**Background**

Warehouses that pick single cartons from shelves above head height need a person up at the goods, with a pallet beside them to fill. Between picks the same truck should run empty or loaded journeys without a driver. The product is an automated vertical order picker: a forklift truck that lifts its picker together with the forks. The maker is a welding and machining shop for industrial vehicles. It can get no rolled I-sections, and its deburring tumbler takes plates up to 300 mm long.

**Goals**

- Carry 1,000 kg at a load centre of 600 mm, on a 1,200 × 800 mm pallet that is entered along its length from the floor. The pallet's openings are 100 mm high.
- Raise the picker's standing surface to at least 2.6 m. Lowered, it is a step of at most 250 mm.
- Raise the pallet by at least 650 mm relative to the picker, to save stooping.
- Travel at 1.7 m/s laden; raise the laden picker at 0.13 m/s or more.
- Stop from full speed, laden, within 2 m of braking, and stand laden on a 5 % slope.
- Run with or without a driver on routes shared with people, and stop for them.
- Protect the picker from falling at every height. The sites issue harnesses.

**Constraints**

- At most 1,350 mm wide and 3.3 m long with forks; lowered, it passes a 2.5 m door.
- At most 2,000 kg with battery.
- Power comes from the sites' exchangeable 24 V, 465 Ah battery: a tray 624 × 284 × 784 mm, 370 kg, changed by hoist.
- Use is indoors, on dry concrete. Lifting takes place on level floor only.
- 400 trucks a year.

The designer's answer:

**Where the load stands**

The pallet decides the layout. Its openings are 100 mm high, so wheels under the forks would be small rollers, and their legs would have to share that height with the forks. Legs beside an 800 mm pallet would need a free lane at each side of every pallet on the floor. I therefore let the load hang ahead of the wheels. The order from the tail is drive wheel, battery, mast, cab, forks. The load wheels stand under the cab, 1,525 mm ahead of the steering axis, and the load centre lies 700 mm ahead of them.

This takes weight off the rear. Empty, the drive wheel carries a little over 10 kN. The load removes 9.81 × 700 / 1,525 = 4.5 kN and leaves about 5.7 kN, on the only braked wheel. Two steel blocks of 170 × 170 × 270 mm in the tail, 61 kg each, provide 1.3 kN of that. 

**A mast that fits through the door**

From a 250 mm step to 2.6 m is 2.35 m of lift. A single-stage mast needs that plus about 0.5 m between its rollers, which is over 2.8 m of rail and too tall for a 2.5 m door. I use two stages. Two rams push the inner mast up 1,350 mm, and two leaf chains over pulleys at its head lift the cab twice as far, 2,700 mm.

The load, cab and carriage put about 17 kN·m on the mast. Without I-sections, the rails are S355 channels, 121 × 70 × 16 mm. A pair has a section modulus of 2 × 118 cm³, which gives about 72 MPa in plain bending. Rollers 510 mm apart carry about 17 kN each. Their side rollers are shimmed, because welded rails are never quite parallel.

I estimate cab, carriage, picker and load at 1,530 kg and the inner mast at 200 kg. The rams must push 2 × 1,530 + 200 = 3,260 kg, or 32 kN. Two 40 mm pistons give 35 kN at 140 bar. Each 32 mm rod buckles at about 49 kN over 1,470 mm with pinned ends, against 17.5 kN. The cylinders stand behind the outer rails, so the view between the rails stays open. Each lift chain carries 7.5 kN and breaks at 90 kN.

The pump gives 4 cm³ × 2,800 rpm = 187 cm³/s. Over 25.1 cm² of piston that is 74 mm/s, so the cab rises at 149 mm/s before leakage.

**Bringing the pallet to the picker**

A ram that pushed the forks directly would need 740 mm of stroke and would stand up in front of the picker. I halve it: a 370 mm ram lifts a pulley under one chain. At full lift the carriage still ends 30 mm under the sill, which is 1,026 mm above the mat. The carriage and load weigh 10.7 kN, so the ram needs 21.4 kN. A 50 mm piston gives 24.5 kN at 125 bar. Its own relief valve at 140 bar opens at about 1,300 kg on the forks, well before the estimated 2,200 kg that would tip the truck.

Two box beams, 80 × 160 × 5 mm, carry the cab floor and the fork rails. At the posts they see about 14 kN·m together, or 76 MPa. The post's face is only 5 mm thick, so a pair of gussets laps each joint and leads the moment into the post's sides. The cab is 1,200 mm wide, which gives the picker 200 mm beyond the pallet on each side.

**One wheel that drives, steers and brakes**

A motor that turned with the wheel would drag 25 mm² cables through 180°. Mine stands upright on a fixed bracket, and only the gear case with its wheel turns under it, on a slewing ring. A helical pair of 17:64 and a bevel pair of 7:39 give 21:1. At 3,000 rpm the 230 mm tyre runs at 1.7 m/s. The motor's 7.2 N·m becomes about 140 N·m at the wheel, and its peak about 400. Starting on 5 % at up to 2,900 kg, with load and picker, takes roughly 2 kN with rolling drag, or 230 N·m.

Turning the wheel on the spot scrubs the tyre: 0.6 × 10 kN × 90 mm / 4 = 135 N·m. The steering gearmotor gives 40 N·m, and 18 teeth against 90 make about 180 N·m after losses.

**Making 400 a year**

Frames are laser-cut plate, sawn tube and channel, welded in jigs. That needs no press tools, and plates beyond the tumbler's 300 mm have their edges broken by hand. The gear case is sand-cast ductile iron. It needs draft, a core for the gears and 3 mm of stock on machined faces. The hood is rotomoulded polyethylene; the deck cover, battery lid and console are formed ABS sheet. Pins, pulleys and anchors are turned. Motors, bevel set, bearings, chains, valves, scanners and controllers are bought.

**Seeing people**

Two scanners near the floor watch the flanks. The right one also looks past the forks. With 4 m of range it still sees 2.5 m beyond the pallet at the cab's far side. A third leans back from the mast's crosstie and lays a sloping curtain behind the tail. Driverless travel tail first is held to 1.2 m/s. A safety controller cuts power by two separate paths, and the lifts are held by shut seat valves.

One hose and one cable reach the cab over sheaves beside the chain pulleys. Sprung tensioners with 40 mm of travel take up their slack.

**Putting it together**

The cab runs into the inner mast from below, and a screwed stop plate then closes the rails. The outer mast is shimmed and bolted into the chassis, and the inner mast with the cab is lowered into it. The drive unit hangs on two dowels while four M16 screws go in from the battery well, so the battery goes in afterwards. For service it is unplugged and hoisted out once its lid, its clamp and the deck cover are off, and the hood comes off with two screws.

**Check against the brief**

- Load, 1,000 kg at 600 mm: static strength met by calculation, fatigue not yet shown. The lowered forks are 85 mm high and enter the pallet's 100 mm openings. The root of the load arms is the place this load stresses most, at an estimated 190 MPa against the 345 MPa yield of S355 plate 20 mm thick, and is to be strain-gauged. Each pallet picked up also works the welds there, so their fatigue life must be calculated before release.
- Standing height: met, 2,908 mm raised and 208 mm lowered.
- Pallet lift: met, 740 mm.
- Speeds: 1.7 m/s and 149 mm/s by calculation; to be tested laden.
- Stopping: 0.6 × 5.7 kN slows 2,900 kg within 1.3 m, but braking also unloads the wheel, so I count on 1.6 m. To be tested.
- 5 % slope: needs 1.4 kN. With the forks downhill the wheel keeps about 4.8 kN, and even at a friction of 0.42 it holds 2 kN. Met by calculation.
- Size: met, at 1,200 mm wide, 3,000 mm long and 2,226 mm high over the navigation laser.
- Mass: 1,600 kg is my estimate for the class, but my sum by sub-assembly is nearer 1,800 kg. Both meet the limit, and I work slope and braking with the heavier; to be weighed.
- Battery: met. The tray has 3 mm of play in its well, and on the hook it is swung 22 mm toward the tail to clear the rear scanner.
- Falls: the rails' strength is met by calculation; the front rails' height and the lanyard's hold stay open. Gates, front rails and wings end 900 to 942 mm above the mat, within the 900 to 1,100 mm of a full guard rail; 200 mm lower, only the harness would hold the picker. The front rails are the ones at 900 mm, which leaves nothing for welding tolerance: they and the gates' hand bars above them must be raised by that tolerance. The gap over the knee bar is 470 mm, under the usual 500. An outward push of 1 kN runs along the top tubes into cab posts and fork rails, which spares the feet of the gate posts the long lever; a fork rail sees 1 kN × 893 mm / 12.6 cm³ = 71 MPa. Pushed forward or back by 1 kN at the outer end, the front rail's tube sees 211 MPa, in S355, and the wing's back rail 161 MPa, in S235. An eye on the header takes the lanyard. For the pull of an arrested fall, the eye, the header's 3 mm wall and the raised truck's stability have still to be worked out, and the eye tested.
- People: not met behind the tail, where someone who ducks in under the rear curtain from the side is not seen. Before driverless use, a fourth scanner must look out level from the tail, near the floor; it may lengthen the truck, which has 300 mm to spare. Its guard against knocks, its lead past the turning drive and its fields have still to be worked out. It also needs a larger fuse, as the safety sensors would then draw 1.6 A through one of 1.5 A. The rest is to be tested.

Two more limits remain. Fully raised, the truck tips sideways at an estimated 5° empty, so it lifts on level floor only. A tilt sensor on the drive bracket sees to that. Beyond 1°, well under the 2.9° of a 5 % slope, the truck refuses to lift, and with the cab more than 270 mm up the safety controller cuts pump and drive. Lowering stays free. Before release, a tilt-table test must show that 5° is enough with the picker leaning out to one side; if it isn't, the load wheels must stand wider apart. The navigation laser rides on the cab roof, so the truck drives itself only with the cab down. The model lacks the fourth scanner.

design.py (build123d, millimetres) builds the pieces and their assembly, and ends with product, the parts list, where each made piece names the folder of its shop programs. Its other words: bodies: what moves as one, the first standing still; joins: how the copies of a body hold; joints: a tree, each at 0 in the pose drawn; stops: copies that meet at the end of a range; loops: pins that close a linkage; couples: gears, screws, belts and cables; rolls: how it runs on the floor; springs: their two ends; cables: drawn only; order: each copy with the way it comes from, and how far; show: about six seconds of the product at work; along: threaded on before the wire is fixed; carries: the load of its use; yearly: how many are made in a year; spec: the ratings, loads, sizes and flows of such a product; drives: what moves each axis; tools: tool points with their payload; harnesses: wires and cables with their ends, holds and runs, cut to length; tolerances: datums, sizes and fits that matter, by piece. Part 1 of 6:

FILE: design.py
"""Automated vertical order picker: a forklift truck with one steered drive wheel, a two-stage mast, a rising cab and a fork lift on the cab."""

import math
from functools import cache, wraps

from build123d import *

# x to the right, y toward the fork tips, z up. The truck's datum is on the floor under the steering axis.
# Plates of the welded frames are sized from that datum with all lifts lowered.

# ---------------------------------------------------------------- axes
WHEELBASE, TRACK = 1525, 660
STEER_RANGE = 90
MAST_STROKE, MAST_UP = 1350, 630
CAB_UP = 2 * MAST_UP
FORK_STROKE, FORK_UP = 740, 250
PAYLOAD, LOAD_CENTRE = 1000, 600

# ---------------------------------------------------------------- chassis and covers
HALF, CLEARANCE, TAIL = 400, 30, -225
SKIRT_TOP, SKIRT_T, TAIL_BOW, TAIL_CORNER = 255, 10, 2200, 50
TAIL_FLOOR = 78
SIDE_Y, SIDE_TOP, SIDE_T = 130, 920, 6
INSIDE = HALF - SIDE_T
BULKHEAD_Y, BULKHEAD_T = 265, 15
FRONT_Y, FLOOR_TOP, FLOOR_END = 598, 40, 680
COVER_TOP, HOOD_WALL, HOOD_EDGE, HOOD_CORNER = 985, 4, 45, 62
HOOD_ROWS = [(225, -223), (425, -224), (625, -217), (825, -195), (1025, -152)]  # height, and y of the crown there
SCOOP_Z, SCOOP_HALF, SCOOP_TOP_HALF, SCOOP_DEPTH = 515, 175, 225, 30
BADGE_Z, BADGE_HALF, BADGE_FLOOR = (565, 672), (146, 170), -166
POCKET_X, POCKET_Z, POCKET_Y = 352, 690, -140
DIMPLE_X, DIMPLE_Z, DIMPLE_FLOOR = (-160, 0, 160), 935, -120
DECK_Y, LID_Y, FORMED_WALL = (133, 305), (308, 603), 3
HUMP_HALF, HUMP_Y, HUMP_TOP = 155, 212, 1025
EAR_X, PANEL_HOLE = 320, 22.3
DECK_CONTROLS = {"reset": -100, "key": -45, "gauge": 25, "stop": 100}
HOOD_TRIM = 6  # what the router takes off the moulding's two closed sides
CHEEK_X, CHEEK_TOP, ARM_Z, ARM_SIZE, ARM_Y, ARM_END = 380, 620, 90, 100, (834, WHEELBASE - 85), WHEELBASE + 75
ARM_TOP, ARM_ROOT_R, ARM_DOUBLER_T, TONGUE_X = 148, 50, 12, 300
LOAD_WHEEL, LOAD_HUB, TYRE_WIDTH = 150, 110, 90
SCANNER_AT, SCANNER_HEIGHT = (-408, 540, FLOOR_TOP), 86
FENDER_X, FENDER_Y, FENDER_TOP, FENDER_T = -443, (380, 500, 580, 660), 86, 3
FORK_SCANNER_AT = (462, ARM_END - 48, 48)
TAIL_SCANNER_X, TAIL_SCANNER_TILT, TAIL_SCANNER_LEG = 305, 40, 22
CONDUIT, CONDUIT_Y, CONDUIT_Z = 25, (710, 1360), 89
CONDUIT_X, SCANNER_LEAD = HALF + ARM_DOUBLER_T + CONDUIT / 2, 5.2
WEIGHT, WEIGHT_HEIGHT, WEIGHT_AT = 170, 270, (298, -75)
BATTERY, BATTERY_Y, BATTERY_PLAY, BATTERY_STOP_X = (624, 284, 784), 447, 3, 148
WELL_Y, BATTERY_TOP = BULKHEAD_Y + BULKHEAD_T, FLOOR_TOP + BATTERY[2]

# ---------------------------------------------------------------- drive unit
WHEEL, RIM = 230, 180
AXLE_Z = WHEEL / 2
LAY_X, GEAR_MODULE, INPUT_TEETH, LAY_TEETH = 84, 2, 17, 64
HELIX = math.degrees(math.acos(GEAR_MODULE * (INPUT_TEETH + LAY_TEETH) / 2 / LAY_X))
BEVEL_MODULE, PINION_TEETH, CROWN_TEETH, BEVEL_FACE = 3, 7, 39, 19
STEER_MODULE, STEER_TEETH, STEER_PINION_TEETH = 3, 90, 18
STEER_X = STEER_MODULE * (STEER_TEETH + STEER_PINION_TEETH) / 2
BACKLASH = 0.15
PAN_BOTTOM, PAN_FLOOR, PAN_TOP, PAN_WIDTH, PAN_WALL = 234, 246, 288, 180, 16
NOSE_X, DRUM_X, DRUM, DRUM_BORE = -8, 130, 168, 132
LAY_SEAT, GEAR_Z, GEAR_WIDTH = 188, 256, 20
COVER_T, RING_Z, DECK_Z, DECK_T = 16, 324, 357, 20
MOTOR_Z, MOTOR_LENGTH, BRAKE_LENGTH = DECK_Z + DECK_T, 200, 48
FLANGE_Y, RIB_X = BULKHEAD_Y - 20, 140
PACK_AT, BLOCK_HALF, BLOCK_FRONT, BLOCK_HEIGHT, SPIGOT, VALVE_Y = (-270, 200, 430), 72, -115, 70, 20, -85
VALVE_X = {"forks": -48, "lowering": -16, "relief": 16, "mast": 48}
G38 = 16.66  # ISO 228 G3/8

# ---------------------------------------------------------------- mast
RAIL_Y, RAIL, SEAT_X, PAD_X, OUTER_X, INNER_X = 755, (121, 70, 16), 372, 370, 365, 292
RAIL_BACK, RAIL_FRONT = RAIL_Y - RAIL[0] / 2, RAIL_Y + RAIL[0] / 2
MAST_BACK, OUTER_TOP, HEAD_Z, HEAD_T, FOOT_TOP = 605, 1980, 2020, 25, 60
TIE_Z, TIE_T, TOP_BAR_HALF, TOP_BAR_Z = (1705, 1785), 15, 422, 1957
TIE_FACE = MAST_BACK + TIE_T
RAM_X, RAM_Y, RAM, BORE = 330, 660, 32, 40
BASE_HEIGHT, PORT_Z = 60, 38
MAST_TUBE, FORK_TUBE, FORK_BORE, TUBE_WALL = 1780, 440, 50, 5
OVERTRAVEL, FORK_OVERTRAVEL = 15, 8  # of cab and carriage to their own stops, beyond what the rams give them
CYLINDER = BORE + 2 * TUBE_WALL
MAST_ROLLERS, CAB_ROLLERS, FORK_ROLLERS, SIDE_PLAY = (90, 600), (100, 610), (110, 410), 0.5
MAST_ROLLER = {"d": 88.4, "width": 30, "hub": 59, "stud": 45, "reach": 44}  # reach: from the hub's shoulder to the side roller's crown
FORK_ROLLER = {"d": 77.4, "width": 23, "hub": 54, "stud": 40, "reach": 36.5}
HEAD_RIB, HEAD_RIB_Y = (25, 45), 613
CHAIN_X, LINE_X, PULLEY_Y, PULLEY_Z, PULLEY_R, CHAIN = 140, 110, 705, 1915, 70, 16
REAR_RUN, FRONT_RUN = PULLEY_Y - PULLEY_R, PULLEY_Y + PULLEY_R
LUG_X, LUG_T = (91.6, 164), 12
PULLEY_SEAT, PULLEY_INNER, PULLEY_OUTER, PULLEY_SPACER = 47, 30, 29, 2.7  # SL04 5005: its diameter and the widths of its rings
HOSE, MAST_CABLE, CABLE_RAIL_X, SHEAVE_TREAD = 13, 8.5, 245, 130
LINE_WAY, LINE_WAY_X = 28, LINE_X - 3  # passes a hose with its swivel nut on
SLIDE_HEIGHT, SLIDE_TRAVEL, GUIDE_X, GUIDE_LENGTH = 24, 40, 24, 100
CHAIN_SWITCH_X, MAST_SWITCH_AT, SWITCH_GAP, SWITCH_LENGTH = 172, (200, 265), 2, 50
SPOT_AT, SPOT_TILT = (-440, 565, 1712), 23  # the spot falls 4 m ahead

# ---------------------------------------------------------------- cab
POST_X, POST, CAB_Y, CAB_BOTTOM, POST_TOP = 210, 80, 830, 40, 2110
POST_IN, POST_OUT, POST_FRONT = POST_X - POST / 2, POST_X + POST / 2, CAB_Y + POST
CAB_HALF, WING_Y, WING_Z, WING_RETURN = 600, 850, (170, 1150), 1000
PLATFORM_Z, SHEET_T = 200, 4
SHELF_Z, CONSOLE_TOP, CONSOLE_HALF, CONSOLE_Y, CONSOLE_DRAFT = 1130, 1380, 255, (913, 1077), 3
CONSOLE_ARCH = [(-280, 1190), (-165, 1305, 150), (-20, CONSOLE_TOP, 160), (115, CONSOLE_TOP, 130), (280, 1150)]  # x, z and radius
PANEL_AT, PANEL_TILT = (0, 1025, 1275), 55  # the controls' face leans toward the driver
PANEL = Pos(PANEL_AT) * Rot(X=-PANEL_TILT)
CONSOLE_MID = sum(CONSOLE_Y) / 2
CAB_CONTROLS = {"knob": -115, "horn": -30, "stop": 22, "forks": 74, "lever": 130}
HAND_SENSOR_X = 48  # from the knob's axis, so that no hand spans to the joystick
DUCT_HALF, DUCT_Y, DUCT_Z, WINDOW_Z = 133, 786, (450, 1225), (745, 915)
LUG_Z, CLAMP_Z, CAB_CHEEK_X = (110, 130), 400, 219
CAB_CHEEK_T, CAB_CHEEK_Z, POST_DOUBLER_Y, GUSSET_Z = 15, (FLOOR_TOP + OVERTRAVEL, HEAD_Z - MAST_STROKE - OVERTRAVEL), CAB_Y - 10, (570, 640)
BEAM_GUSSET_T, BEAM_GUSSET_LAP, BEAM_GUSSET_RISE, BEAM_GUSSET_R, OUTRIGGER = 6, 80, 70, 40, 50
HEADER_Z, ROOF_END, LAMP_BAR_HALF, LAMP_X = 1990, 1380, 345, 320
MAT_T, TOE_BOARD = 4, 100
STAND_Z = PLATFORM_Z + SHEET_T + MAT_T
GATE_LEVELS = (325, 625, 1125)  # foot, knee and hand bar; the front rail under the hand bar ends 900 above the mat
GATE_X, GATE_Y, GATE_LENGTH, GATE_POST_X, GATE_POST_TOP = CAB_HALF - 65, 896, 655, CAB_HALF - 25, WING_Z[1] - 3
GATE_BAR, GATE_OPEN, GATE_LINK_Y, GATE_LINK_T = 30, 80, 540, 5
WING_T, WING_RAIL_Z, BACK_RAIL = 3, GATE_LEVELS[1] + 125, (20, 40)
BACK_RAIL_FACE, BACK_RAIL_Z = WING_Y + WING_T + BACK_RAIL[0], WING_Z[1] - BACK_RAIL[1] / 2
HANDLE_X, HANDLE_ROD, HANDLE_BEND, HANDLE_RISE, HANDLE_LENGTH, GRIP_LENGTH = -440, 14, 21, 26, 100, 88
GATE_HALF, GATE_SWITCH_AT, SPRING_PACK = 17.5, (925, 255), 7.1
TERMINAL_AT, SCREEN_LEVELS = (250, 1665), (1360, 1915)
LANYARD_X = -60

# ---------------------------------------------------------------- fork lift
FORK_RAIL_Y, FORK_RAIL, FORK_RAIL_TOP = 1550, (100, 50, 11), 1230
CAB_FRONT = FORK_RAIL_Y - FORK_RAIL[0] / 2
GUARD_Y, GUARD_X, GUARD_TUBE, GUARD_BEND = 1525, CAB_HALF - 20, 30, 60
FORK_CHEEK_X, FORK_CHEEK_T, CARRIAGE_TOP, FORK_PLATE_Y, HEEL_Y = 197, 20, 460, 1605, 1625
FORK_RAM_STROKE, FORK_RAM_UP = FORK_STROKE / 2, FORK_UP / 2  # a chain doubles it, so that nothing rises above the cab's front wall
FORK_RAM_X, FORK_ANCHOR_X, FORK_LUG_Z, CLEVIS_HEIGHT, CLEVIS_GAP, CLEVIS_T = -PULLEY_R, -2 * PULLEY_R, (120, 145), 106, 36, 10
FORK, FORK_SPREAD, FORK_T, FORK_NOSE = (182, 1150, 55), 560, 6, 200
FORK_X = (FORK_SPREAD - FORK[0]) / 2
TIP_SENSOR, TIP_SENSOR_Y, TIP_CABLE_HOLE = (20, 40, 12), FORK[1] - 45, (152, 66)

# ---------------------------------------------------------------- electrics on the bulkhead (x, z)
CONTROLLER_AT, CONTACTORS_AT, FUSES_AT, CONVERTER_AT = (-75, 785), [(62, 770), (150, 770)], (260, 785), (260, 668)
SAFETY_AT, BOARD_AT, STEERING_BOX_AT, HORN_AT = (90, 630), (265, 535), (245, 360), (230, 205)
BOARD, BOARD_T, BOARD_LIFT, COOLING_T, STUD_FACE, BAR_T = (150, 100), 1.6, 10, 6, 66, 4
COMPUTER_AT, KNEE_PANEL_Z = (0, 830), (230, 1000)

# ---------------------------------------------------------------- fits, on the diameter
BALL_FIT, ROLLER_FIT, PRESS_FIT, BOND = 0.015, 0.03, 0.04, 0.1

# ---------------------------------------------------------------- materials and finishes
S355, S235, IRON, DUCTILE, CASE_STEEL, C45 = "structural steel S355", "mild steel S235", "cast iron", "ductile iron", "case-hardening steel 16MnCr5", "steel C45"
GREY, DARK, ORANGE, ORANGE_PLASTIC = "#b4bcc9 paint", "#262b36 paint", "#ee8208 paint", "#f78a2c plastic"
BLACK, CONSOLE_PLASTIC, ZINC, BRIGHT = "black plastic", "#2b2f33 plastic", "zinc steel", "steel"
EDGE_BREAK, FINGER_HOLE = 0.2, 23  # a finger gets into larger holes, so their edges are broken too


# ================================================================ features
CUT = Mode.SUBTRACT
SIDES = (-1, 1)
UP, DOWN, RIGHT, LEFT, FORE, AFT = (0, 0, 1), (0, 0, -1), (1, 0, 0), (-1, 0, 0), (0, 1, 0), (0, -1, 0)
PLANES = {"X": Plane.YZ, "Y": Plane.XZ, "Z": Plane.XY}  # sketches are in (y, z), (x, z) and (x, y)
WAYS = {"X": Vector(1, 0, 0), "Y": Vector(0, 1, 0), "Z": Vector(0, 0, 1)}
CLEAR = {3: 3.4, 4: 4.5, 5: 5.5, 6: 6.6, 8: 9, 10: 11, 12: 13.5, 16: 17.5}


def facing(point, way):
    """A place whose z points that way."""
    across = (0, way[0], 0) if way[0] else (-way[1], 0, 0) if way[1] else (1, 0, 0)
    return Plane(point, x_dir=across, z_dir=way).location


def polar(radius, count, start=0, centre=(0, 0)):
    """Points on a bolt circle."""
    turns = [math.radians(start + 360 * k / count) for k in range(count)]
    return [(centre[0] + radius * math.cos(a), centre[1] + radius * math.sin(a)) for a in turns]


def grid(us, vs):
    return [(u, v) for u in us for v in vs]


def both(size, centre=0):
    return (centre - size, centre + size)


def shifted(points, by):
    return [(u + by[0], v + by[1]) for u, v in points]


def mirrored(half):
    """A whole outline from its right half."""
    return [*half, *[(-u, *rest) for u, *rest in reversed(half) if u]]


def outline(corners):
    """A sketch through corners (u, v) or (u, v, radius)."""
    with BuildSketch(mode=Mode.PRIVATE) as sketch:
        with BuildLine():
            Polyline(*[c[:2] for c in corners], close=True)
        make_face()
        for u, v, radius in [c for c in corners if len(c) > 2 and c[2]]:
            fillet(sketch.vertices().sort_by_distance((u, v, 0))[0], radius)
    return sketch.sketch


def oblong(us, vs, radius=0):
    return outline([(us[0], vs[0], radius), (us[1], vs[0], radius), (us[1], vs[1], radius), (us[0], vs[1], radius)])


def stadium(a, b, width):
    """A sketch of a slot between two centres."""
    way = Vector(*b) - Vector(*a)
    with BuildSketch(mode=Mode.PRIVATE) as sketch:
        with Locations(Vector(*a) + way / 2):
            SlotCenterToCenter(way.length, width, rotation=math.degrees(math.atan2(way.Y, way.X)))
    return sketch.sketch


def folded(path, t, radius):
    """The section of a folded sheet: path is one face, and the metal lies to its left."""
    points = [Vector(*p) for p in path]
    ways = [(b - a).normalized() for a, b in zip(points, points[1:])]
    face, back = [], []
    for point, a, b in zip(points, [ways[0], *ways], [*ways, ways[-1]]):
        turn = a.cross(b).Z
        across = point + Vector(-a.Y - b.Y, a.X + b.X) * (t / (1 + a.dot(b)))
        bent = abs(turn) > 1e-6
        face.append((point.X, point.Y, bent * (radius + t * (turn > 0))))
        back.append((across.X, across.Y, bent * (radius + t * (turn < 0))))
    return outline(face + back[::-1])


def at_level(sketch, axis, level):
    return Pos(WAYS[axis] * level) * (PLANES[axis] * sketch)


def pad(sketch, axis, span, mode=Mode.ADD):
    """Extrudes a sketch along an axis, between two levels."""
    extrude(at_level(sketch, axis, min(span)), abs(span[1] - span[0]), dir=WAYS[axis], mode=mode)


def block(xs, ys, zs, radius=0, mode=Mode.ADD):
    pad(oblong(xs, ys, radius), "Z", zs, mode)


def boss(d, span, points=((0, 0),), axis="Z", mode=Mode.ADD):
    with BuildSketch(mode=Mode.PRIVATE) as sketch:
        with Locations(*points):
            Circle(d / 2)
    pad(sketch.sketch, axis, span, mode)


def holes(d, span, points=((0, 0),), axis="Z"):
    boss(d, span, points, axis, CUT)


def hexagon(flats, span, mode=Mode.ADD):
    pad(outline(polar(flats / math.sqrt(3), 6)), "Z", span, mode)


def spun(profile, mode=Mode.ADD, at=Location()):
    """Revolves corners (diameter, z) or (diameter, z, radius) about z."""
    section = at * (Plane.XZ * outline([(d / 2, *rest) for d, *rest in profile]))
    revolve(section, Axis.Z.located(at), mode=mode)


def steps(start, *lands, lead=(0.5, 0.5)):
    """Corners of a stepped shaft from lands (diameter, up to z), with a chamfer at each end; a bore takes negative chamfers."""
    corners = []
    for d, z in lands:
        corners += [(d, start), (d, z)]
        start = z
    (d0, z0), (d1, z1) = corners[0], corners[-1]
    first = [(d0 - 2 * lead[0], z0), (d0, z0 + abs(lead[0]))] if lead[0] else corners[:1]
    last = [(d1, z1 - abs(lead[1])), (d1 - 2 * lead[1], z1)] if lead[1] else corners[-1:]
    return first + corners[1:-1] + last


def bored(start, *lands):
    return steps(start, *lands, lead=(-0.5, -0.5))


def turned(outside, inside=None):
    spun(outside + (inside or [(0, outside[0][1]), (0, outside[-1][1])])[::-1])


def box_tube(w, h, wall, length, axis):
    """A hollow section about its axis, from 0 to length."""
    pad(oblong(both(w / 2), both(h / 2), 1.5 * wall), axis, (0, length))
    pad(oblong(both(w / 2 - wall), both(h / 2 - wall), 0.5 * wall), axis, (0, length), CUT)


def channel(w, h, wall, span):
    """An upright channel with its back on x = 0, open toward -x."""
    block((-h, 0), both(w / 2), span)
    block((-h, -wall), both(w / 2 - wall), span, mode=CUT)


def drafted(xs, ys, zs, corner, edge, draft, inset=0):
    """A block that narrows upward, with round corners and a round top edge; inset gives the face inside a wall of that thickness."""
    lean = math.tan(math.radians(draft))
    side = inset * math.hypot(1, lean)
    with BuildPart(mode=Mode.PRIVATE) as body:
        foot = oblong((xs[0] + side, xs[1] - side), (ys[0] + side, ys[1] - side), corner - side)
        extrude(at_level(foot, "Z", zs[0]), zs[1] - zs[0] - inset, dir=(0, 0, 1), taper=draft)
        fillet(body.edges().group_by(Axis.Z)[-1], edge - inset)
    return body.part


def flank(module, teeth, root, tip, shift=0, pressure=20, backlash=BACKLASH):
    """Three points (radius, half angle of the tooth) on an involute flank."""
    pitch, angle = module * teeth / 2, math.radians(pressure)
    base = pitch * math.cos(angle)
    at_base = (module * (math.pi / 2 + 2 * shift * math.tan(angle)) - backlash) / (2 * pitch) + math.tan(angle) - angle
    foot = max(root, base)
    return [(r, at_base - math.tan(math.acos(base / r)) + math.acos(base / r)) for r in (foot, (foot + tip) / 2, tip)]


def toothing(module, teeth, span, helix=0):
    """Involute teeth round z, one of them on +x at the lower face."""
    lean = math.radians(helix)
    pitch = module * teeth / 2 / math.cos(lean)
    root, pressure = pitch - 1.25 * module, math.degrees(math.atan(math.tan(math.radians(20)) / math.cos(lean)))
    side = flank(module / math.cos(lean), teeth, root, pitch + module, pressure=pressure)
    spot = lambda r, a: (r * math.cos(a), r * math.sin(a))
    with BuildLine(mode=Mode.PRIVATE) as tooth:
        for s in SIDES:
            ThreePointArc(*[spot(r, s * a) for r, a in side])
            if side[0][0] > root:
                Line(spot(root, s * side[0][1]), spot(side[0][0], s * side[0][1]))
        ThreePointArc(*[spot(side[2][0], k * side[2][1]) for k in (-1, 0, 1)])
        Line(spot(root, side[0][1]), spot(root, 2 * math.pi / teeth - side[0][1]))
    face = Pos(Z=span[0]) * Face(Wire([Rot(Z=360 * k / teeth) * e for k in range(teeth) for e in tooth.edges()]))
    width = span[1] - span[0]
    if helix:
        add(Solid.extrude_linear_with_rotation(face, (0, 0, span[0]), (0, 0, width), math.degrees(width * math.tan(lean) / pitch)))
    else:
        extrude(face, width, dir=(0, 0, 1))


def bevel_toothing(teeth, mate, shift):
    """Root cone and teeth of a bevel gear round z, with the apex at the origin. The teeth are straight"""
    cone, reach = math.atan2(teeth, mate), BEVEL_MODULE * math.hypot(teeth, mate) / 2
    pitch, toe = reach * math.tan(cone), 1 - BEVEL_FACE / reach
    high, deep = (0.8 + shift) * BEVEL_MODULE, (1 - shift) * BEVEL_MODULE
    out, across = Vector(math.sin(cone), 0, math.cos(cone)), Vector(math.cos(cone), 0, -math.sin(cone))
    root = out * reach - across * deep
    spun([(0, (toe - 0.01) * root.Z), *[(2 * k * root.X, k * root.Z) for k in (toe - 0.01, 1.01)], (0, 1.01 * root.Z)])
    side = flank(BEVEL_MODULE, teeth / math.cos(cone), pitch - deep, pitch + high, shift, backlash=2 * BACKLASH)
    with BuildLine(mode=Mode.PRIVATE) as tooth:
        left, right = [[(r * math.cos(a) - pitch, s * r * math.sin(a)) for r, a in side] for s in SIDES]
        ThreePointArc(*left)
        ThreePointArc(*right)
        Line(left[2], right[2])
        Polyline(left[0], (-deep - 1.5, 0.8 * left[0][1]), (-deep - 1.5, 0.8 * right[0][1]), right[0])
    heel = Plane(out * reach, x_dir=across, z_dir=out) * tooth.wire()
    solid = Solid.make_loft([heel, heel.scale(toe, about=(0, 0, 0))], ruled=True)
    add([Rot(Z=360 * k / teeth) * solid for k in range(teeth)])


def key_seat(d, width, depth, span):
    """A closed keyway on the +x side of a shaft, DIN 6885."""
    pad(stadium((0, span[0] + width / 2), (0, span[1] - width / 2), width), "X", (d / 2 - depth, d), CUT)


def keyway(width, reach, span):
    block((0, reach), both(width / 2), span, mode=CUT)


# ================================================================ hole patterns that pieces share
DECK_SCREWS = grid(both(EAR_X), [BULKHEAD_Y + BULKHEAD_T / 2])
MAST_BOLTS = grid(both(26, RAIL_Y), (190, 400, 560))
BRACKET_BOLTS, BRACKET_DOWELS = grid(both(108), (325, 510)), grid(both(70), [460])
WEIGHT_SCREWS, BATTERY_SCREWS = grid(both(50), both(50)), grid(both(70), [BATTERY_TOP + 30])
CAP_SCREWS = grid(both(POST_OUT - 25), both((FORK_RAIL[0] - FORK_RAIL[2]) / 2, FORK_RAIL_Y))
ROLLER_SCREWS = grid(both(14), [0])
CASE_SCREWS = [*polar(82, 6)[2:5], *[polar(82, 6, centre=(LAY_X, 0))[k] for k in (0, 1, 5)], *grid([LAY_X / 2], both(82))]
CASE_DOWELS = [(18, 82), (LAY_X - 10, -82)]
DOWEL_SLOT = [tuple(b + k * (b - a) for a, b in zip(*CASE_DOWELS)) for k in both(0.01)]  # the second dowel only clocks the cover
RETAINER_SCREWS, SIDE_COVER_SCREWS, WHEEL_BOLTS = grid(both(15), both(26)), polar(75, 6), polar(38, 6)
INNER_RING_BOLTS, OUTER_RING_BOLTS = polar(68, 6, 30), polar(108, 8, 22.5)
MOTOR_SCREWS, BRAKE_SCREWS, ENCODER_SCREWS, GEARMOTOR_SCREWS = polar(89, 4, 45), polar(56, 3), polar(36, 2, 90), grid(both(22), both(46))
OIL_PLUG, AXLE_LOCK = (0, -50), (0, 18)
PACK_BOLTS, PUMP_MOTOR_SCREWS, PUMP_SCREWS = grid(both(30), [BLOCK_HEIGHT / 2]), grid(both(50), both(50)), grid(both(23), [0])
STOP_SCREWS = grid(both(INNER_X - 50), both((RAIL[0] - RAIL[2]) / 2, RAIL_Y))
SUNK_HEAD = 17.92  # ISO 10642 M8
GUARD_SCREWS = grid(both(180), [TIE_FACE + 42])
DUCT_SCREWS = grid(both(DUCT_HALF + 18), (490, 790, 1090))
CONSOLE_SCREWS, CONSOLE_BACK_Z = grid(both(175), [50]), 1205
TERMINAL_SCREWS = grid(both(37.5, 315), both(37.5, TERMINAL_AT[1] - 30))  # VESA 75, M4
BOARD_HOLES = grid((-BOARD[0] / 2 + 5, 0, BOARD[0] / 2 - 5), both(BOARD[1] / 2 - 5))
CLAMP_SCREWS, CLAMP_AXIS, CLAMP_PLATE_T = grid(both(13), [0]), REAR_RUN - TIE_FACE, 10
FEET = {  # of the bought units, about their middles
    "controller": grid(both(92), both(65)), "contactor": grid([0], both(42)), "fuses": grid(both(30), both(50))[::3], "converter": grid(both(35), both(30))[::3],
    "safety": grid(both(35), both(48))[::3], "steering": grid(both(50), both(50))[::3], "horn": grid(both(42), [0]), "computer": grid(both(82), both(70)),
    "scanner": grid(both(38), [0]), "draw wire": grid(both(46), [0]), "pedal": grid(both(108), [0]), "laser": polar(60, 3, 90),
    "gate switch": grid([0], both(18)), "camera": grid([0], both(48)), "signal": grid(both(98), [0]),
    "spot": grid((92, 116), [30]), "tip": grid([0], both(10)), "tilt": grid([0], both(24)), "angle": grid(both(40), [0]), "flasher": grid(both(27), [0]),
}
FOOT_SCREWS = {"controller": 6, **dict.fromkeys(("computer", "pedal", "laser", "gate switch", "camera", "signal"), 4)}  # the rest M5
MAST_ENCODER_AT, FORK_ENCODER_AT, FLASHER_AT = (0, 650), (98, FORK_RAIL_Y + 5), (20, 1745)
ENCODER_HOLE = (CABLE_RAIL_X, 650)
PEDAL_AT, LASER_AT, AERIAL_AT, SIGNAL_AT = (0, 1080), (0, 1230), (130, 935), (-25, CAB_Y + 20)
CONTROLLER_STUDS = {"U": (-5, -52), "V": (30, -52), "W": (65, -52), "B+": (65, -15), "B-": (65, 30), "P+": (-62, 5), "P-": (-62, 50)}
CONTACTOR_STUDS = {"in": (16, 0), "out": (-16, 0)}
FUSE_STUDS = {"plus in": (35, 10), "minus in": (2, 10), "plus out": (-38, -15), "minus out": (-38, 30)}
KNEE_SCREWS = grid(both(DUCT_HALF + 18), (300, 940))
WING_RAIL_Y, CAMERA_AT, TILT_AT = 880, (320, 420), (90, 205)


WINDOWS = {  # for cables and hoses: width, height, corner radius, and their middles in their plates
    "Scanner": (64, 24, 11, [(540, 80)]), "Bulkhead": (62, 185, 15, grid(both(349), [157.5])), "Battery": (100, 52, 20, [(255, 876)]),
    "Front wall": (95, 180, 25, grid(both(317.5), [160])), "Loom": (220, 60, 29, [(0, 1050)]), "Mast cable": (26, 60, 12, [(LINE_X, CLAMP_Z - 62)]),
    "Hose": (38, 38, 18, [(-LINE_X, 72)]), "Shelf": (70, 110, 15, grid(both(150), [CONSOLE_MID])), "Roof": (56, 28, 13, grid(both(POST_X), [CAB_Y + 60])),
}


def window(name, at=(0, 0), grow=0):
    width, height, corner, _ = WINDOWS[name]
    return oblong(both(width / 2 + grow, at[0]), both(height / 2 + grow, at[1]), corner + grow)


def cut_windows(names, axis, span):
    for name in names:
        for at in WINDOWS[name][3]:
            pad(window(name, at), axis, span, CUT)


def feet(unit, at):
    return shifted(FEET[unit], at)


# ================================================================ parts list
PIECES = {}


def listed(make, name, facts):
    piece = cache(make)
    piece.title = name or make.__name__[5:].replace("_", " ").capitalize()
    PIECES[piece.title] = facts
    return piece


def made(material, finish, name=None, **facts):
    return lambda make: listed(make, name, {"folder": make.__name__[5:], "material": material, "finish": finish, **facts})


def brushed(make):
    """A plate that is too large for the tumbler: the edges along its cuts are broken by hand."""

    @wraps(make)
    def piece():
        blank, normals = make(), {}
        flats = blank.faces().filter_by(GeomType.PLANE).sort_by(SortBy.AREA)
        thickness = min(-depth for face in flats.filter_by(Plane(flats[-1])) if (depth := Plane(flats[-1]).to_local_coords(face.center()).Z) < -0.1)
        with BuildPart() as part:
            add(blank)
            for face in part.faces():
                for edge in face.edges().filter_by(lambda e: 2 * e.radius > FINGER_HOLE if e.is_closed else abs(e.length - thickness) > 0.001):
                    normals.setdefault(edge, []).append(face.normal_at(edge @ 0.5))
            chamfer([edge for edge, sides in normals.items() if sides[0].dot(sides[-1]) < 0.5], EDGE_BREAK)
        return part.part

    piece.blank = make
    return piece


def bought(what, finish=None, grams=None, name=None, **facts):
    return lambda make: listed(make, name, {k: v for k, v in {"bought": what, "finish": finish, "grams": grams, **facts}.items() if v})


def thread(d, pitch, span, points=((0, 0),), male=False):
    return [{"male": male, "d": d, "pitch": pitch, "from": [*p, span[0]], "to": [*p, span[1]]} for p in points]


# ================================================================ covers
def hood_section(z, crown, inset, front):
    """The hood's plan at one height: a bowed tail, round corners, and sides that open 1 degree toward the front."""
    lean, bow = math.tan(math.radians(1)), TAIL_BOW - inset
    corner_y = crown + TAIL_BOW - math.sqrt(TAIL_BOW**2 - HALF**2)
    rear, fore = [HALF - inset - (SIDE_Y - y) * lean for y in (corner_y, front)]
    corner_y = crown + bow - math.sqrt(bow**2 - rear**2)
    with BuildSketch(Plane.XY.offset(z), mode=Mode.PRIVATE) as plan:
        with BuildLine():
            Polyline((rear, corner_y), (fore, front), (-fore, front), (-rear, corner_y))
            ThreePointArc((-rear, corner_y), (0, crown), (rear, corner_y))
        make_face()
        fillet(plan.vertices().group_by(Axis.Y)[0], HOOD_CORNER - inset)
    return plan.sketch


def recess(sketch, floor, inset):
    """A drafted pocket that opens toward the tail, with a round root."""
    edge = sketch.wire().offset_2d(inset * math.tan(math.radians(43))) if inset else sketch.wire()
    with BuildPart(mode=Mode.PRIVATE) as pocket:
        extrude(Face(edge), 90, dir=(0, 0, 1), taper=-4)
        fillet(pocket.edges().group_by(Axis.Z)[0], 4 + inset)
    return at_level(pocket.part, "Y", floor + inset)


def rim_of(shape, cutter):
    """The edges where a cutter has broken through the surface."""
    skin = cutter.shell()
    cut = [f for f in shape.faces() if all(skin.distance_to(e @ 0.5) < 0.01 for e in f.outer_wire().edges())]
    edges = [e for f in cut for e in f.edges()]
    return [e for e in edges if edges.count(e) == 1]


def scoop(inset):
    """The trough that starts under the badge, widens upward and runs out through the top."""
    floor = Plane((0, -203 + inset, SCOOP_Z + 15), x_dir=(1, 0, 0), z_dir=(0, -math.cos(math.radians(9.5)), math.sin(math.radians(9.5))))
    grow, height = inset * math.tan(math.radians(22.5)), 520
    plan = outline(mirrored([(SCOOP_HALF + grow, -grow, 30 + grow), (SCOOP_TOP_HALF + grow, height, 30 + grow)]))
    with BuildPart(mode=Mode.PRIVATE) as trough:
        extrude(plan, 2 * SCOOP_DEPTH, dir=(0, 0, 1), taper=-45)
        fillet(trough.edges().group_by(Axis.Z)[0], 12 + inset)
    return floor * trough.part


@cache
def hood_body(inset=0, front=SIDE_Y + HOOD_TRIM):
    """The hood as a solid, longer and lower than it is trimmed; inset gives the face inside its wall."""
    rows = HOOD_ROWS
    leans = [(b[1] - a[1]) / (b[0] - a[0]) for a, b in zip([rows[0], *rows], [*rows[1:], rows[-1]])]
    rise = math.tan(math.radians(1))
    roof = [(y, COVER_TOP - inset + (y - SIDE_Y) * rise) for y in (-300, 300)]
    with BuildPart(mode=Mode.PRIVATE) as body:
        loft([hood_section(z, crown + inset * math.hypot(1, lean), inset, front) for (z, crown), lean in zip(rows, leans)])
        pad(outline([*roof, (300, 1100), (-300, 1100)]), "X", both(2 * HALF), CUT)
        top = body.faces().sort_by(Axis.Z)[-1]
        fillet(top.edges().sort_by(Axis.Y)[:-1], HOOD_EDGE - inset)
        add(scoop(inset), mode=CUT)
        fillet(rim_of(body.part, scoop(inset)), 12 - inset)
        badge = outline(mirrored([(BADGE_HALF[0], BADGE_Z[0], 30), (BADGE_HALF[1], BADGE_Z[1], 12)]))
        pockets = [recess(badge, BADGE_FLOOR, inset)]
        pockets += [recess(stadium((x, POCKET_Z - 24), (x, POCKET_Z + 24), 26), POCKET_Y, inset) for x in both(POCKET_X)]
        pockets += [recess(stadium((x - 10, DIMPLE_Z), (x + 10, DIMPLE_Z), 18), DIMPLE_FLOOR, inset) for x in DIMPLE_X]
        for pocket in pockets:
            add(pocket, mode=CUT)
            fillet(rim_of(body.part, pocket), 2.8 if inset else 6)
    return body.part


@made("HDPE", ORANGE_PLASTIC)
def make_hood():
    with BuildPart() as part:
        add(hood_body())
        add(hood_body(HOOD_WALL, SIDE_Y + 2), mode=CUT)
        block(both(2 * HALF), (2 * TAIL, SIDE_Y), (SKIRT_TOP, 2 * COVER_TOP), mode=Mode.INTERSECT)
        holes(10, (POCKET_Y - 1, POCKET_Y + 10), grid(both(POCKET_X), [POCKET_Z]), "Y")
    return part.part


def tray_body(ys, inset, below):
    """A cover's plain shape on top of the side walls, run on below its rim."""
    spread = below * math.tan(math.radians(3))
    return drafted(both(HALF + spread), (ys[0] - spread, ys[1] + spread), (SIDE_TOP - below, COVER_TOP), 24 + spread, 18, 3, inset)


def deck_body(inset=0, below=0):
    with BuildPart(mode=Mode.PRIVATE) as body:
        add(tray_body(DECK_Y, inset, below))
        add(drafted(both(HUMP_HALF), both(50, HUMP_Y), (COVER_TOP - 10, HUMP_TOP), 40, 12, 20, inset))
        root = body.faces().filter_by(Axis.Z).sort_by(Axis.Z)[1].inner_wires()[0]
        fillet(root.edges(), 6 + inset)
    return body.part


@made("ABS", ORANGE_PLASTIC)
def make_deck_cover():
    with BuildPart() as part:
        add(deck_body())
        add(deck_body(FORMED_WALL, 5), mode=CUT)
        holes(8, (COVER_TOP - 5, COVER_TOP), DECK_SCREWS)
        holes(PANEL_HOLE, (HUMP_TOP - 5, HUMP_TOP), grid(DECK_CONTROLS.values(), [HUMP_Y]))  # IEC 60947-5-1, 22 mm
    return part.part


def lid_body(inset=0, below=0):
    return tray_body(LID_Y, inset, below)


@made("ABS", ORANGE_PLASTIC)
def make_battery_lid():
    with BuildPart() as part:
        add(lid_body())
        add(lid_body(FORMED_WALL, 5), mode=CUT)
        holes(25, (COVER_TOP - 5, COVER_TOP), grid(range(-280, 281, 80), [LID_Y[1] - 60]))  # let the charging gas out and a finger in
    return part.part


# ================================================================ chassis
def skirt_plan(inset):
    corner_y = TAIL + TAIL_BOW - math.sqrt((TAIL_BOW - inset) ** 2 - 310**2 * (1 - inset / TAIL_BOW) ** 2)
    bow_x, side = 310 * (1 - inset / TAIL_BOW), HALF - inset
    side_y = corner_y + (side - bow_x) * math.tan(math.asin(310 / TAIL_BOW))
    with BuildSketch(mode=Mode.PRIVATE) as plan:
        with BuildLine():
            Polyline(*mirrored([(bow_x, corner_y), (side, side_y), (side, SIDE_Y)]))
            ThreePointArc((-bow_x, corner_y), (0, TAIL + inset), (bow_x, corner_y))
        make_face()
        fillet(plan.vertices().group_by(Axis.Y)[1], TAIL_CORNER - inset)
    return plan.sketch


@made(S235, GREY)
@brushed
def make_skirt():
    with BuildPart() as part:
        pad(skirt_plan(0), "Z", (CLEARANCE, SKIRT_TOP))
        pad(skirt_plan(SKIRT_T), "Z", (CLEARANCE, SKIRT_TOP), CUT)
    return part.part


@made(S235, GREY)
@brushed
def make_tail_plate():  # stiffens the skirt, and carries the counterweights
    through = (TAIL_FLOOR - SKIRT_T, TAIL_FLOOR)
    with BuildPart() as part:
        pad(skirt_plan(SKIRT_T + 0.2), "Z", through)
        block(both(HALF), (30, SIDE_Y), through, mode=CUT)
        block(both(178), (-178, BULKHEAD_Y), through, 177, CUT)
        for x in both(WEIGHT_AT[0]):
            holes(CLEAR[8], through, shifted(WEIGHT_SCREWS, (x, WEIGHT_AT[1])))
    return part.part


TAIL_SCANNER_BEND = Pos(TAIL_SCANNER_X, MAST_BACK, TIE_Z[1] - TAIL_SCANNER_LEG)
TAIL_SCANNER_SLOPE = Rot(X=TAIL_SCANNER_TILT) * Rot(Z=180)  # its y runs down the bracket, toward the tail
TAIL_SCANNER_FOOT = TAIL_SCANNER_SLOPE * Pos(0, 46, SHEET_T)
TAIL_SCANNER_SEAT = TAIL_SCANNER_BEND * TAIL_SCANNER_FOOT


@made(S235, DARK)
def make_scanner_bracket():  # high enough for the battery to be hoisted out under it
    _, *tip = (TAIL_SCANNER_SLOPE * Pos(Y=68)).position
    with BuildPart() as part:
        pad(folded([tip, (0, 0), (0, TAIL_SCANNER_LEG)], SHEET_T, 4), "X", both(47))
        with Locations(TAIL_SCANNER_FOOT), Locations(*FEET["scanner"]):
            Hole(2.5, SHEET_T)
    return part.part


@made(S235, DARK)
def make_counterweight():  # keeps the laden truck's weight on the braked wheel
    with BuildPart() as part:
        block(both(WEIGHT / 2), both(WEIGHT / 2), (0, WEIGHT_HEIGHT))
        holes(8, (0, 18), WEIGHT_SCREWS)
        holes(12, (WEIGHT_HEIGHT - 22, WEIGHT_HEIGHT))  # for a lifting eye DIN 580
    return part.part


def side_plate():
    pad(oblong((SIDE_Y, FRONT_Y), (CLEARANCE, SIDE_TOP)), "X", both(SIDE_T / 2))


@made(S355, GREY)
@brushed
def make_side_wall():
    with BuildPart() as part:
        side_plate()
        cut_windows(["Scanner"], "X", both(SIDE_T))
    return part.part


@made(S355, GREY)
@brushed
def make_left_side_wall():  # the scanner slides out through it from the battery bay, and stands half sunk in it
    _, y, z = SCANNER_AT
    opening = mirrored([(47, z), (47, z + 8, 2), (32, z + 8, 2), (32, z + SCANNER_HEIGHT + 3, 5)])
    with BuildPart() as part:
        side_plate()
        pad(Pos(X=y) * outline(opening), "X", both(SIDE_T), CUT)
    return part.part


def wall_outline(ear_top, x=EAR_X):
    return outline(mirrored([(INSIDE, FLOOR_TOP), (INSIDE, SIDE_TOP), (x + 25, SIDE_TOP), (x + 25, ear_top, 3), (x - 25, ear_top, 3), (x - 25, SIDE_TOP, 5)]))


@made(S355, GREY)
@brushed
def make_bulkhead():
    through, ear_top = (0, BULKHEAD_T), COVER_TOP - FORMED_WALL
    with BuildPart() as part:
        pad(wall_outline(ear_top), "Y", through)
        cut_windows(["Bulkhead", "Battery"], "Y", through)
        holes(CLEAR[16], through, BRACKET_BOLTS, "Y")
        holes(12.1, through, BRACKET_DOWELS[:1], "Y")
        pad(stadium(*shifted(grid(both(2), [0]), BRACKET_DOWELS[1]), 12.2), "Y", through, CUT)
        holes(8, through, BATTERY_SCREWS, "Y")
        holes(6, (ear_top - 14, ear_top), shifted(DECK_SCREWS, (0, -BULKHEAD_Y)))
        holes(CLEAR[10], through, shifted(PACK_BOLTS, PACK_AT[::2]), "Y")
        holes(6, through, feet("controller", CONTROLLER_AT), "Y")
        for unit, at in (*grid(["contactor"], CONTACTORS_AT), ("fuses", FUSES_AT), ("converter", CONVERTER_AT), ("safety", SAFETY_AT), ("steering", STEERING_BOX_AT), ("horn", HORN_AT)):
            holes(5, through, feet(unit, at), "Y")
        holes(4, through, shifted(BOARD_HOLES, BOARD_AT), "Y")
    return part.part


@made(S355, GREY)
@brushed
def make_front_wall():
    with BuildPart() as part:
        pad(wall_outline(SIDE_TOP + 15, 356), "Y", (-SIDE_T, 0))  # its ears stand in the corners of the battery lid
        cut_windows(["Front wall"], "Y", (-SIDE_T, 0))
    return part.part


@made(S355, GREY)
@brushed
def make_floor_plate():  # two tongues run on under the mast's rails and the arm tubes, as the arms' tension flanges
    tongue = [(CHEEK_X, 1150), (CHEEK_X - 30, 1150, 10), (TONGUE_X, 950, 100), (TONGUE_X, FLOOR_END, 8)]
    with BuildPart() as part:
        pad(outline(mirrored([(INSIDE, BULKHEAD_Y), (INSIDE, FRONT_Y), (CHEEK_X, FRONT_Y), *tongue])), "Z", (CLEARANCE, FLOOR_TOP))
        block(both(230), both(85, BATTERY_Y), (CLEARANCE, FLOOR_TOP), 30, CUT)
        holes(24, (CLEARANCE, FLOOR_TOP), grid(both(RAM_X), [RAM_Y]))
    return part.part


@made(S355, GREY)
@brushed
def make_arm_cheek():
    t = both((HALF - CHEEK_X) / 2)
    with BuildPart() as part:
        pad(outline([(FRONT_Y, CLEARANCE), (ARM_END, CLEARANCE, 30), (ARM_END, ARM_TOP, 15), (RAIL_FRONT, ARM_TOP, ARM_ROOT_R), (RAIL_FRONT, CHEEK_TOP, 30), (FRONT_Y, CHEEK_TOP)]), "X", t)
        holes(32, t, MAST_BOLTS, "X")  # sink the heads of the mast's screws
        holes(32, t, [(RAM_Y, MAST_PISTON_Z - BLEED_DROP)], "X")  # a socket reaches the cylinder's bleed valve
        holes(25, t, [(WHEELBASE, LOAD_WHEEL / 2)], "X")
        holes(5, t, shifted([AXLE_LOCK], (WHEELBASE, LOAD_WHEEL / 2)), "X")
    return part.part


@made(S355, GREY)
@brushed
def make_arm_doubler():  # backs the cheek where the arm leaves the mast; both ends taper, to spare their welds
    low, high, front = CLEARANCE + 8, ARM_TOP - 8, RAIL_FRONT - 8
    corners = [(704, low, 15), (1000, low, 200), (1180, 72, 10), (1180, 106, 10), (1000, high, 200), (front, high, ARM_ROOT_R + 8), (front, 330, 15), (770, 330, 15), (704, 215, 30)]
    with BuildPart() as part:
        pad(outline(corners), "X", both(ARM_DOUBLER_T / 2))
        pad(stadium(*MAST_BOLTS[::3], 32), "X", both(ARM_DOUBLER_T / 2), CUT)
    return part.part


@made(S355, GREY)
def make_arm_root():  # shuts the tube, and leads its torque into cheek and floor
    with BuildPart() as part:
        pad(oblong(both(ARM_SIZE / 2), both(ARM_SIZE / 2), 3), "Y", (-10, 0))
    return part.part


@made(S355, GREY)
@brushed
def make_mast_seat():
    t = both((CHEEK_X - SEAT_X) / 2)
    with BuildPart() as part:
        pad(oblong((RAIL_BACK - 10, RAIL_FRONT - 6), (145, CHEEK_TOP - 15), 20), "X", t)
        holes(CLEAR[16], t, MAST_BOLTS, "X")
    return part.part


@made("steel DC01", ZINC)
def make_mast_shim():  # cut from 0.5 to 4 thick, and picked to fill the gap between the two weldments
    t = both((SEAT_X - PAD_X) / 2)
    with BuildPart() as part:
        pad(oblong(both(48, RAIL_Y), (160, CHEEK_TOP - 5), 8), "X", t)
        holes(20, t, MAST_BOLTS, "X")
    return part.part


@made(S355, GREY)
def make_arm_tube():
    with BuildPart() as part:
        box_tube(ARM_SIZE, ARM_SIZE, 5, ARM_Y[1] - ARM_Y[0], "Y")
        chamfer(part.faces().filter_by(Axis.Y).edges(), EDGE_BREAK)
    return part.part


@made(S355, GREY)
@brushed
def make_wheel_plate():
    with BuildPart() as part:
        pad(outline([(-250, -32), (ARM_END - WHEELBASE, -32, 25), (ARM_END - WHEELBASE, 52, 40), (-250, 52)]), "X", both(7.5))
        holes(25, both(7.5), axis="X")
    return part.part


@made(S235, GREY)
def make_battery_guide():
    with BuildPart() as part:
        pad(folded([(32, 100), (0, 45), (0, 0)], 6, 8), "Y", both(70))
    return part.part


@made(S235, GREY)
@brushed
def make_battery_stop():  # leads the tray past the screw heads on the bulkhead, and holds it off them
    face = BATTERY_Y - BATTERY[1] / 2 - BATTERY_PLAY
    with BuildPart() as part:
        pad(outline([(WELL_Y, FOOT_TOP), (face, FOOT_TOP, 3), (face, BATTERY_TOP - 40, 40), (WELL_Y + 2, BATTERY_TOP + 50), (WELL_Y, BATTERY_TOP + 50)]), "X", both(5))
    return part.part


@made(S235, GREY)
def make_battery_clamp():  # reaches over the tray's rim
    with BuildPart() as part:
        pad(outline([(0, 0), (50, 0), (50, 6), (6, 6), (6, 50), (0, 50)]), "X", both(100))
        holes(CLEAR[10], (0, 6), shifted(BATTERY_SCREWS, (0, -BATTERY_TOP)), "Y")
    return part.part


@made(S235, GREY)
def make_hood_stay():
    with BuildPart() as part:
        boss(22, (0, BULKHEAD_Y - POCKET_Y - HOOD_WALL))
        holes(8, (0, 16))
    return part.part


FENDER_PLAN = list(zip((-HALF - FENDER_T, FENDER_X, FENDER_X, -HALF - FENDER_T), FENDER_Y))  # two ramps and the flat between them


@made(S235, GREY)
def make_fender_sole():  # carries the left scanner
    with BuildPart() as part:
        nose, *crest, heel = FENDER_PLAN
        pad(outline([(-HALF, nose[1]), nose, *[(*p, 4 + FENDER_T) for p in crest], heel, (-HALF, heel[1])]), "Z", (CLEARANCE, FLOOR_TOP))
        holes(5, (CLEARANCE, FLOOR_TOP), shifted([p[::-1] for p in FEET["scanner"]], SCANNER_AT))
    return part.part


@made(S235, GREY)
def make_fender():  # wards rack legs off the left scanner, whose head looks out over it
    with BuildPart() as part:
        pad(folded(FENDER_PLAN[::-1], FENDER_T, 4), "Z", (FLOOR_TOP, FENDER_TOP))
    return part.part


@made(S235, GREY)
def make_scanner_shelf():
    root = HALF - FORK_SCANNER_AT[0]
    with BuildPart() as part:
        pad(outline([(root, -48), (32, -48, 20), (32, 48, 20), (root, 48)]), "Z", (-10, 0))
        holes(5, (-10, 0), [p[::-1] for p in FEET["scanner"]])
    return part.part


@made(S235, GREY)
def make_scanner_roof():
    root = HALF - FORK_SCANNER_AT[0]
    with BuildPart() as part:
        pad(outline([(root, -32), (32, -32, 25), (32, 32, 25), (root, 32)]), "Z", (SCANNER_HEIGHT + 4, SCANNER_HEIGHT + 12))
    return part.part

@made(S235, GREY)
def make_scanner_conduit():
    with BuildPart() as part:
        box_tube(CONDUIT, CONDUIT, 2, CONDUIT_Y[1] - CONDUIT_Y[0], "Y")
    return part.part


@made(S235, GREY)
def make_clamp_plate():  # the weld plate of a block clamp
    with BuildPart() as part:
        block(both(21), both(12), (0, CLAMP_PLATE_T), 3)
        holes(5, (0, CLAMP_PLATE_T), CLAMP_SCREWS)
    return part.part


LOAD_BEARING_GAP, SHIM_T = 53.6, 1  # shims beside the wheel and under the circlip are picked to suit the welded arm


@made(S355, DARK)
def make_load_hub():
    half, seat = TYRE_WIDTH / 2, LOAD_BEARING_GAP / 2
    with BuildPart() as part:
        turned(steps(-half, (LOAD_HUB, half), lead=(1, 1)), bored(-half, (62 - BALL_FIT, -seat), (54, seat), (62 - BALL_FIT, half)))  # seats for 6305
    return part.part


def headed_pin(grip, head=34):
    """A 25 mm pin with a head under z = 0 and a groove for DIN 471."""
    turned(steps(-4, (head, 0), (25, grip + 0.2), (23.9, grip + 1.5), (25, grip + 5), lead=(0.5, 1)))


@made(C45, BRIGHT)
def make_load_axle():
    with BuildPart() as part:
        headed_pin(HALF - CHEEK_X + ARM_SIZE + 15 + 2 * SHIM_T, 48)
        holes(CLEAR[5], (-4, 0), [AXLE_LOCK])
    return part.part


@made(S355, BRIGHT)
def make_spacer_ring():
    with BuildPart() as part:
        turned(steps(0, (33, 5), lead=(0.3, 0.3)), steps(0, (25.2, 5), lead=(-0.3, -0.3)))
    return part.part


@made(S355, BRIGHT)
def make_hub_spacer():
    with BuildPart() as part:
        turned(steps(0, (33, LOAD_BEARING_GAP), lead=(0.3, 0.3)), steps(0, (25.2, LOAD_BEARING_GAP), lead=(-0.3, -0.3)))
    return part.part


# ================================================================ drive unit
WHEEL_AXIS = Plane((0, 0, AXLE_Z), x_dir=(0, 1, 0), z_dir=(1, 0, 0)).location
LAY_BEARING, WHEEL_BEARING, COVER_BEARING = (15.25, 14, 12), (18, 18, 14), (16.25, 15, 13)  # 30204, 32007, 30205: widths over all, of the cone and of the cup
WHEEL_SEAT, CROWN_SEAT, OUTER_SEAT, LAY_NUT_Z, CAGE_ROOM = 20, 58, 132, GEAR_Z + GEAR_WIDTH, 42
# Three shim packs, each 0.5 to 1.5 in steps of 0.05, are picked at assembly: behind the bevel pinion for its mounting distance,
# behind the crown gear's hub for the backlash, and between that hub and the spacer ring for the wheel bearings' preload.
CROWN_BACK = OUTER_SEAT + COVER_BEARING[0] - COVER_BEARING[1] - 5 - SHIM_T
NECK_X, NECK_HALF, NECK_FLARE, GEAR_FLOOR = (51, 127), 64, 160, GEAR_Z - 3
CUP_FLOOR, CUP_TOP = LAY_SEAT + LAY_BEARING[0] - LAY_BEARING[2], PAN_FLOOR - LAY_BEARING[0] + LAY_BEARING[2]  # the lay bearings stand back to back
COVER_PILOT, RING_GROOVE, FILLER = 7, (128.8, -5, -2.3), (18, 272)
CLIP_GROOVE = (49.5, 22.05, 23.9)  # DIN 472
INPUT_RING, LAY_CUP, WHEEL_CUP, COVER_CUP = 47 - BALL_FIT, 47 - PRESS_FIT, 62 - PRESS_FIT, 52 - PRESS_FIT


def pan_outline(inset=0):
    return stadium((0, 0), (LAY_X, 0), PAN_WIDTH - 2 * inset)


def neck_section(z, inner, outer, half):
    """The neck's plan at one height, with draft from the parting at y = 0."""
    corners = [(inner, 0), (inner + 2, half, 20), (outer - 2, half, 20 + 1.1 * (outer - NECK_X[1])), (outer, 0)]
    return at_level(outline([*corners, *[(x, -y, r) for x, y, r in corners[2:0:-1]]]), "Z", z)


def gear_case_neck():
    """It carries the wheel's load: it fills the room between tyre and side cover, and flares into the pan's floor and walls."""
    inner, outer = NECK_X
    rows = [(150, inner + 4, outer, NECK_HALF), (201, inner, outer, NECK_HALF), (222, inner, outer + 14, NECK_HALF + 6), (230, inner - 3, outer + 24, NECK_HALF + 12), (238, inner - 13, NECK_FLARE + 4, NECK_HALF + 18)]
    return Solid.make_loft([neck_section(*row).wire() for row in rows], ruled=True)


def gear_case_body(stock=0):
    """The outside of the casting; stock is what the pattern has on faces that are machined."""
    fall = math.tan(math.radians(1.5))
    crest, edge = fall * bool(stock), PAN_WIDTH / 2 + 1
    with BuildPart(mode=Mode.PRIVATE) as body:
        pad(pan_outline(), "Z", (PAN_BOTTOM, PAN_TOP + 2 * stock))
        roof = [(0, PAN_TOP + stock + edge * crest)] if stock else []
        pad(outline(mirrored([(0, PAN_BOTTOM), (edge, PAN_BOTTOM + edge * fall), (edge, PAN_TOP + stock), *roof])), "X", both(200), Mode.INTERSECT)
        nose, face = NOSE_X - stock, DRUM_X + stock
        with BuildPart():
            spun([(0, nose - 5), (84, nose - 5), (84, 36, 10), (DRUM, 50, 4), (DRUM, face + 5), (0, face + 5)], at=WHEEL_AXIS)
            ridges = [[(x + s * edge * crest, 0)] * bool(stock) for s, x in zip(SIDES, (nose, face))]
            pad(outline([(nose, -edge), *ridges[0], (nose, edge), (face, edge), *ridges[1], (face, -edge)]), "Z", (0, PAN_BOTTOM), Mode.INTERSECT)
        add(gear_case_neck())
        fillet(rim_of(body.part, gear_case_neck()), 2.5)
    return body.part


def gear_case_core(reach):
    """The rooms for the helical pair and the bevel pair, run out of the casting by reach."""
    with BuildPart(mode=Mode.PRIVATE) as upper:
        pad(pan_outline(PAN_WALL), "Z", (GEAR_FLOOR, PAN_TOP + reach))
        fillet(upper.edges().group_by(Axis.Z)[0], 6)
    with BuildPart(mode=Mode.PRIVATE) as lower:
        spun([(0, NOSE_X - reach), (52, NOSE_X - reach), (52, 50, 6), (126, 63, 6), (126, DRUM_X + reach), (0, DRUM_X + reach)], at=WHEEL_AXIS)
        boss(34, (AXLE_Z, GEAR_Z), [(LAY_X, 0)])
        add(upper.part)
    return lower.part


@made(DUCTILE, DARK)
def make_gear_case():  # EN-GJS-500-7
    axle, lay = [(0, AXLE_Z)], [(LAY_X, 0)]
    with BuildPart() as part:
        add(gear_case_body())
        add(gear_case_core(1), mode=CUT)
        holes(76, (CUP_TOP, PAN_TOP), lay)
        holes(LAY_CUP, (CUP_FLOOR, CUP_TOP), lay)  # seats for 30204
        holes(CAGE_ROOM, (AXLE_Z + 50, CUP_FLOOR), lay)
        holes(WHEEL_CUP, (NOSE_X, WHEEL_SEAT), axle, "X")  # seat for 32007 and its seal
        floor = DRUM_X - COVER_PILOT - 1
        spun([(0, floor), *steps(floor, (DRUM_BORE, DRUM_X), lead=(0, -1)), (0, DRUM_X)], CUT, WHEEL_AXIS)
        holes(12, (-PAN_WIDTH / 2, PAN_WALL - PAN_WIDTH / 2), [FILLER], "Y")
        holes(8, (DRUM_X - 16, DRUM_X), shifted(SIDE_COVER_SCREWS, axle[0]), "X")
        holes(8, (PAN_TOP - 16, PAN_TOP), CASE_SCREWS)
        holes(6, (PAN_TOP - 10, PAN_TOP), CASE_DOWELS)
        holes(5, (CUP_TOP - 11, CUP_TOP), shifted(RETAINER_SCREWS, lay[0]))  # blind, in the thick of the neck
    return part.part


@made(IRON, DARK)
def make_top_cover():
    top = RING_Z - PAN_TOP + 4
    with BuildPart() as part:
        pad(pan_outline(), "Z", (0, COVER_T))
        turned(steps(COVER_T, (99.95, top), lead=(0, 0.5)))  # pilot for steering gear and slewing ring
        holes(40, (0, top))
        holes(INPUT_RING, (10, top))  # seat for 6005 and its seal
        holes(CLIP_GROOVE[0], CLIP_GROOVE[1:])
        holes(10, (0, COVER_T), INNER_RING_BOLTS)
        holes(CLEAR[8], (0, COVER_T), CASE_SCREWS)
        holes(14, (COVER_T - 8.5, COVER_T), CASE_SCREWS)
        holes(6, (0, COVER_T), CASE_DOWELS[:1])
        pad(stadium(*DOWEL_SLOT, 6), "Z", (0, COVER_T), CUT)
    return part.part


@made(IRON, DARK)
def make_side_cover():
    with BuildPart() as part:
        pilot = [(DRUM_BORE - 0.05, RING_GROOVE[1]), RING_GROOVE[::2], (DRUM_BORE - 0.05, 0)]  # squeezes a 2 mm cord by a fifth
        turned(steps(-COVER_PILOT, *pilot, (DRUM, 10), (72, 40)), bored(-COVER_PILOT, (44, OUTER_SEAT - DRUM_X), (COVER_CUP, 40)))  # seat for 30205
        chamfer(part.edges().filter_by(GeomType.CIRCLE).group_by(SortBy.RADIUS)[-1], 0.5)
        holes(CLEAR[8], (0, 10), SIDE_COVER_SCREWS)
        holes(12, (-COVER_PILOT, 10), [OIL_PLUG])
    return part.part


INPUT_KEY, LAY_KEY, CROWN_KEY = (104, 124), (PAN_FLOOR + 1, PAN_FLOOR + 29), (CROWN_SEAT + 3, CROWN_SEAT + 66)
INPUT_LANDS = [(29.5, PAN_TOP + 10 - GEAR_Z), (24.2, PAN_TOP + 12 - GEAR_Z), (25.01, 80), (19.2, 82), (20, 130)]
INPUT_CLIP = PAN_TOP + CLIP_GROOVE[1] - GEAR_Z
INPUT_PROFILE = [*INPUT_LANDS[:2], (INPUT_LANDS[2][0], INPUT_CLIP), (23.9, INPUT_CLIP + 1.3), *INPUT_LANDS[2:]]  # groove for DIN 471


@made(CASE_STEEL, BRIGHT)
def make_input_pinion():
    with BuildPart() as part:
        toothing(GEAR_MODULE, INPUT_TEETH, (0, GEAR_WIDTH + 2), HELIX)
        turned(steps(GEAR_WIDTH + 2, *INPUT_PROFILE, lead=(0, 1)))
        key_seat(20, 6, 3.5, INPUT_KEY)
    return part.part


@made(CASE_STEEL, BRIGHT)
def make_lay_gear():
    with BuildPart() as part:
        toothing(GEAR_MODULE, LAY_TEETH, (0, GEAR_WIDTH), -HELIX)
        boss(29, (PAN_FLOOR - GEAR_Z, 0))
        holes(20, (PAN_FLOOR - GEAR_Z, GEAR_WIDTH))
        keyway(6, 12.8, (PAN_FLOOR - GEAR_Z, GEAR_WIDTH))
    return part.part


CUP_SPACER, CONE_SPACER = [PAN_FLOOR - LAY_SEAT - 2 * width for width in LAY_BEARING[:2]]  # the spacers are faced to suit at assembly, which sets the preload
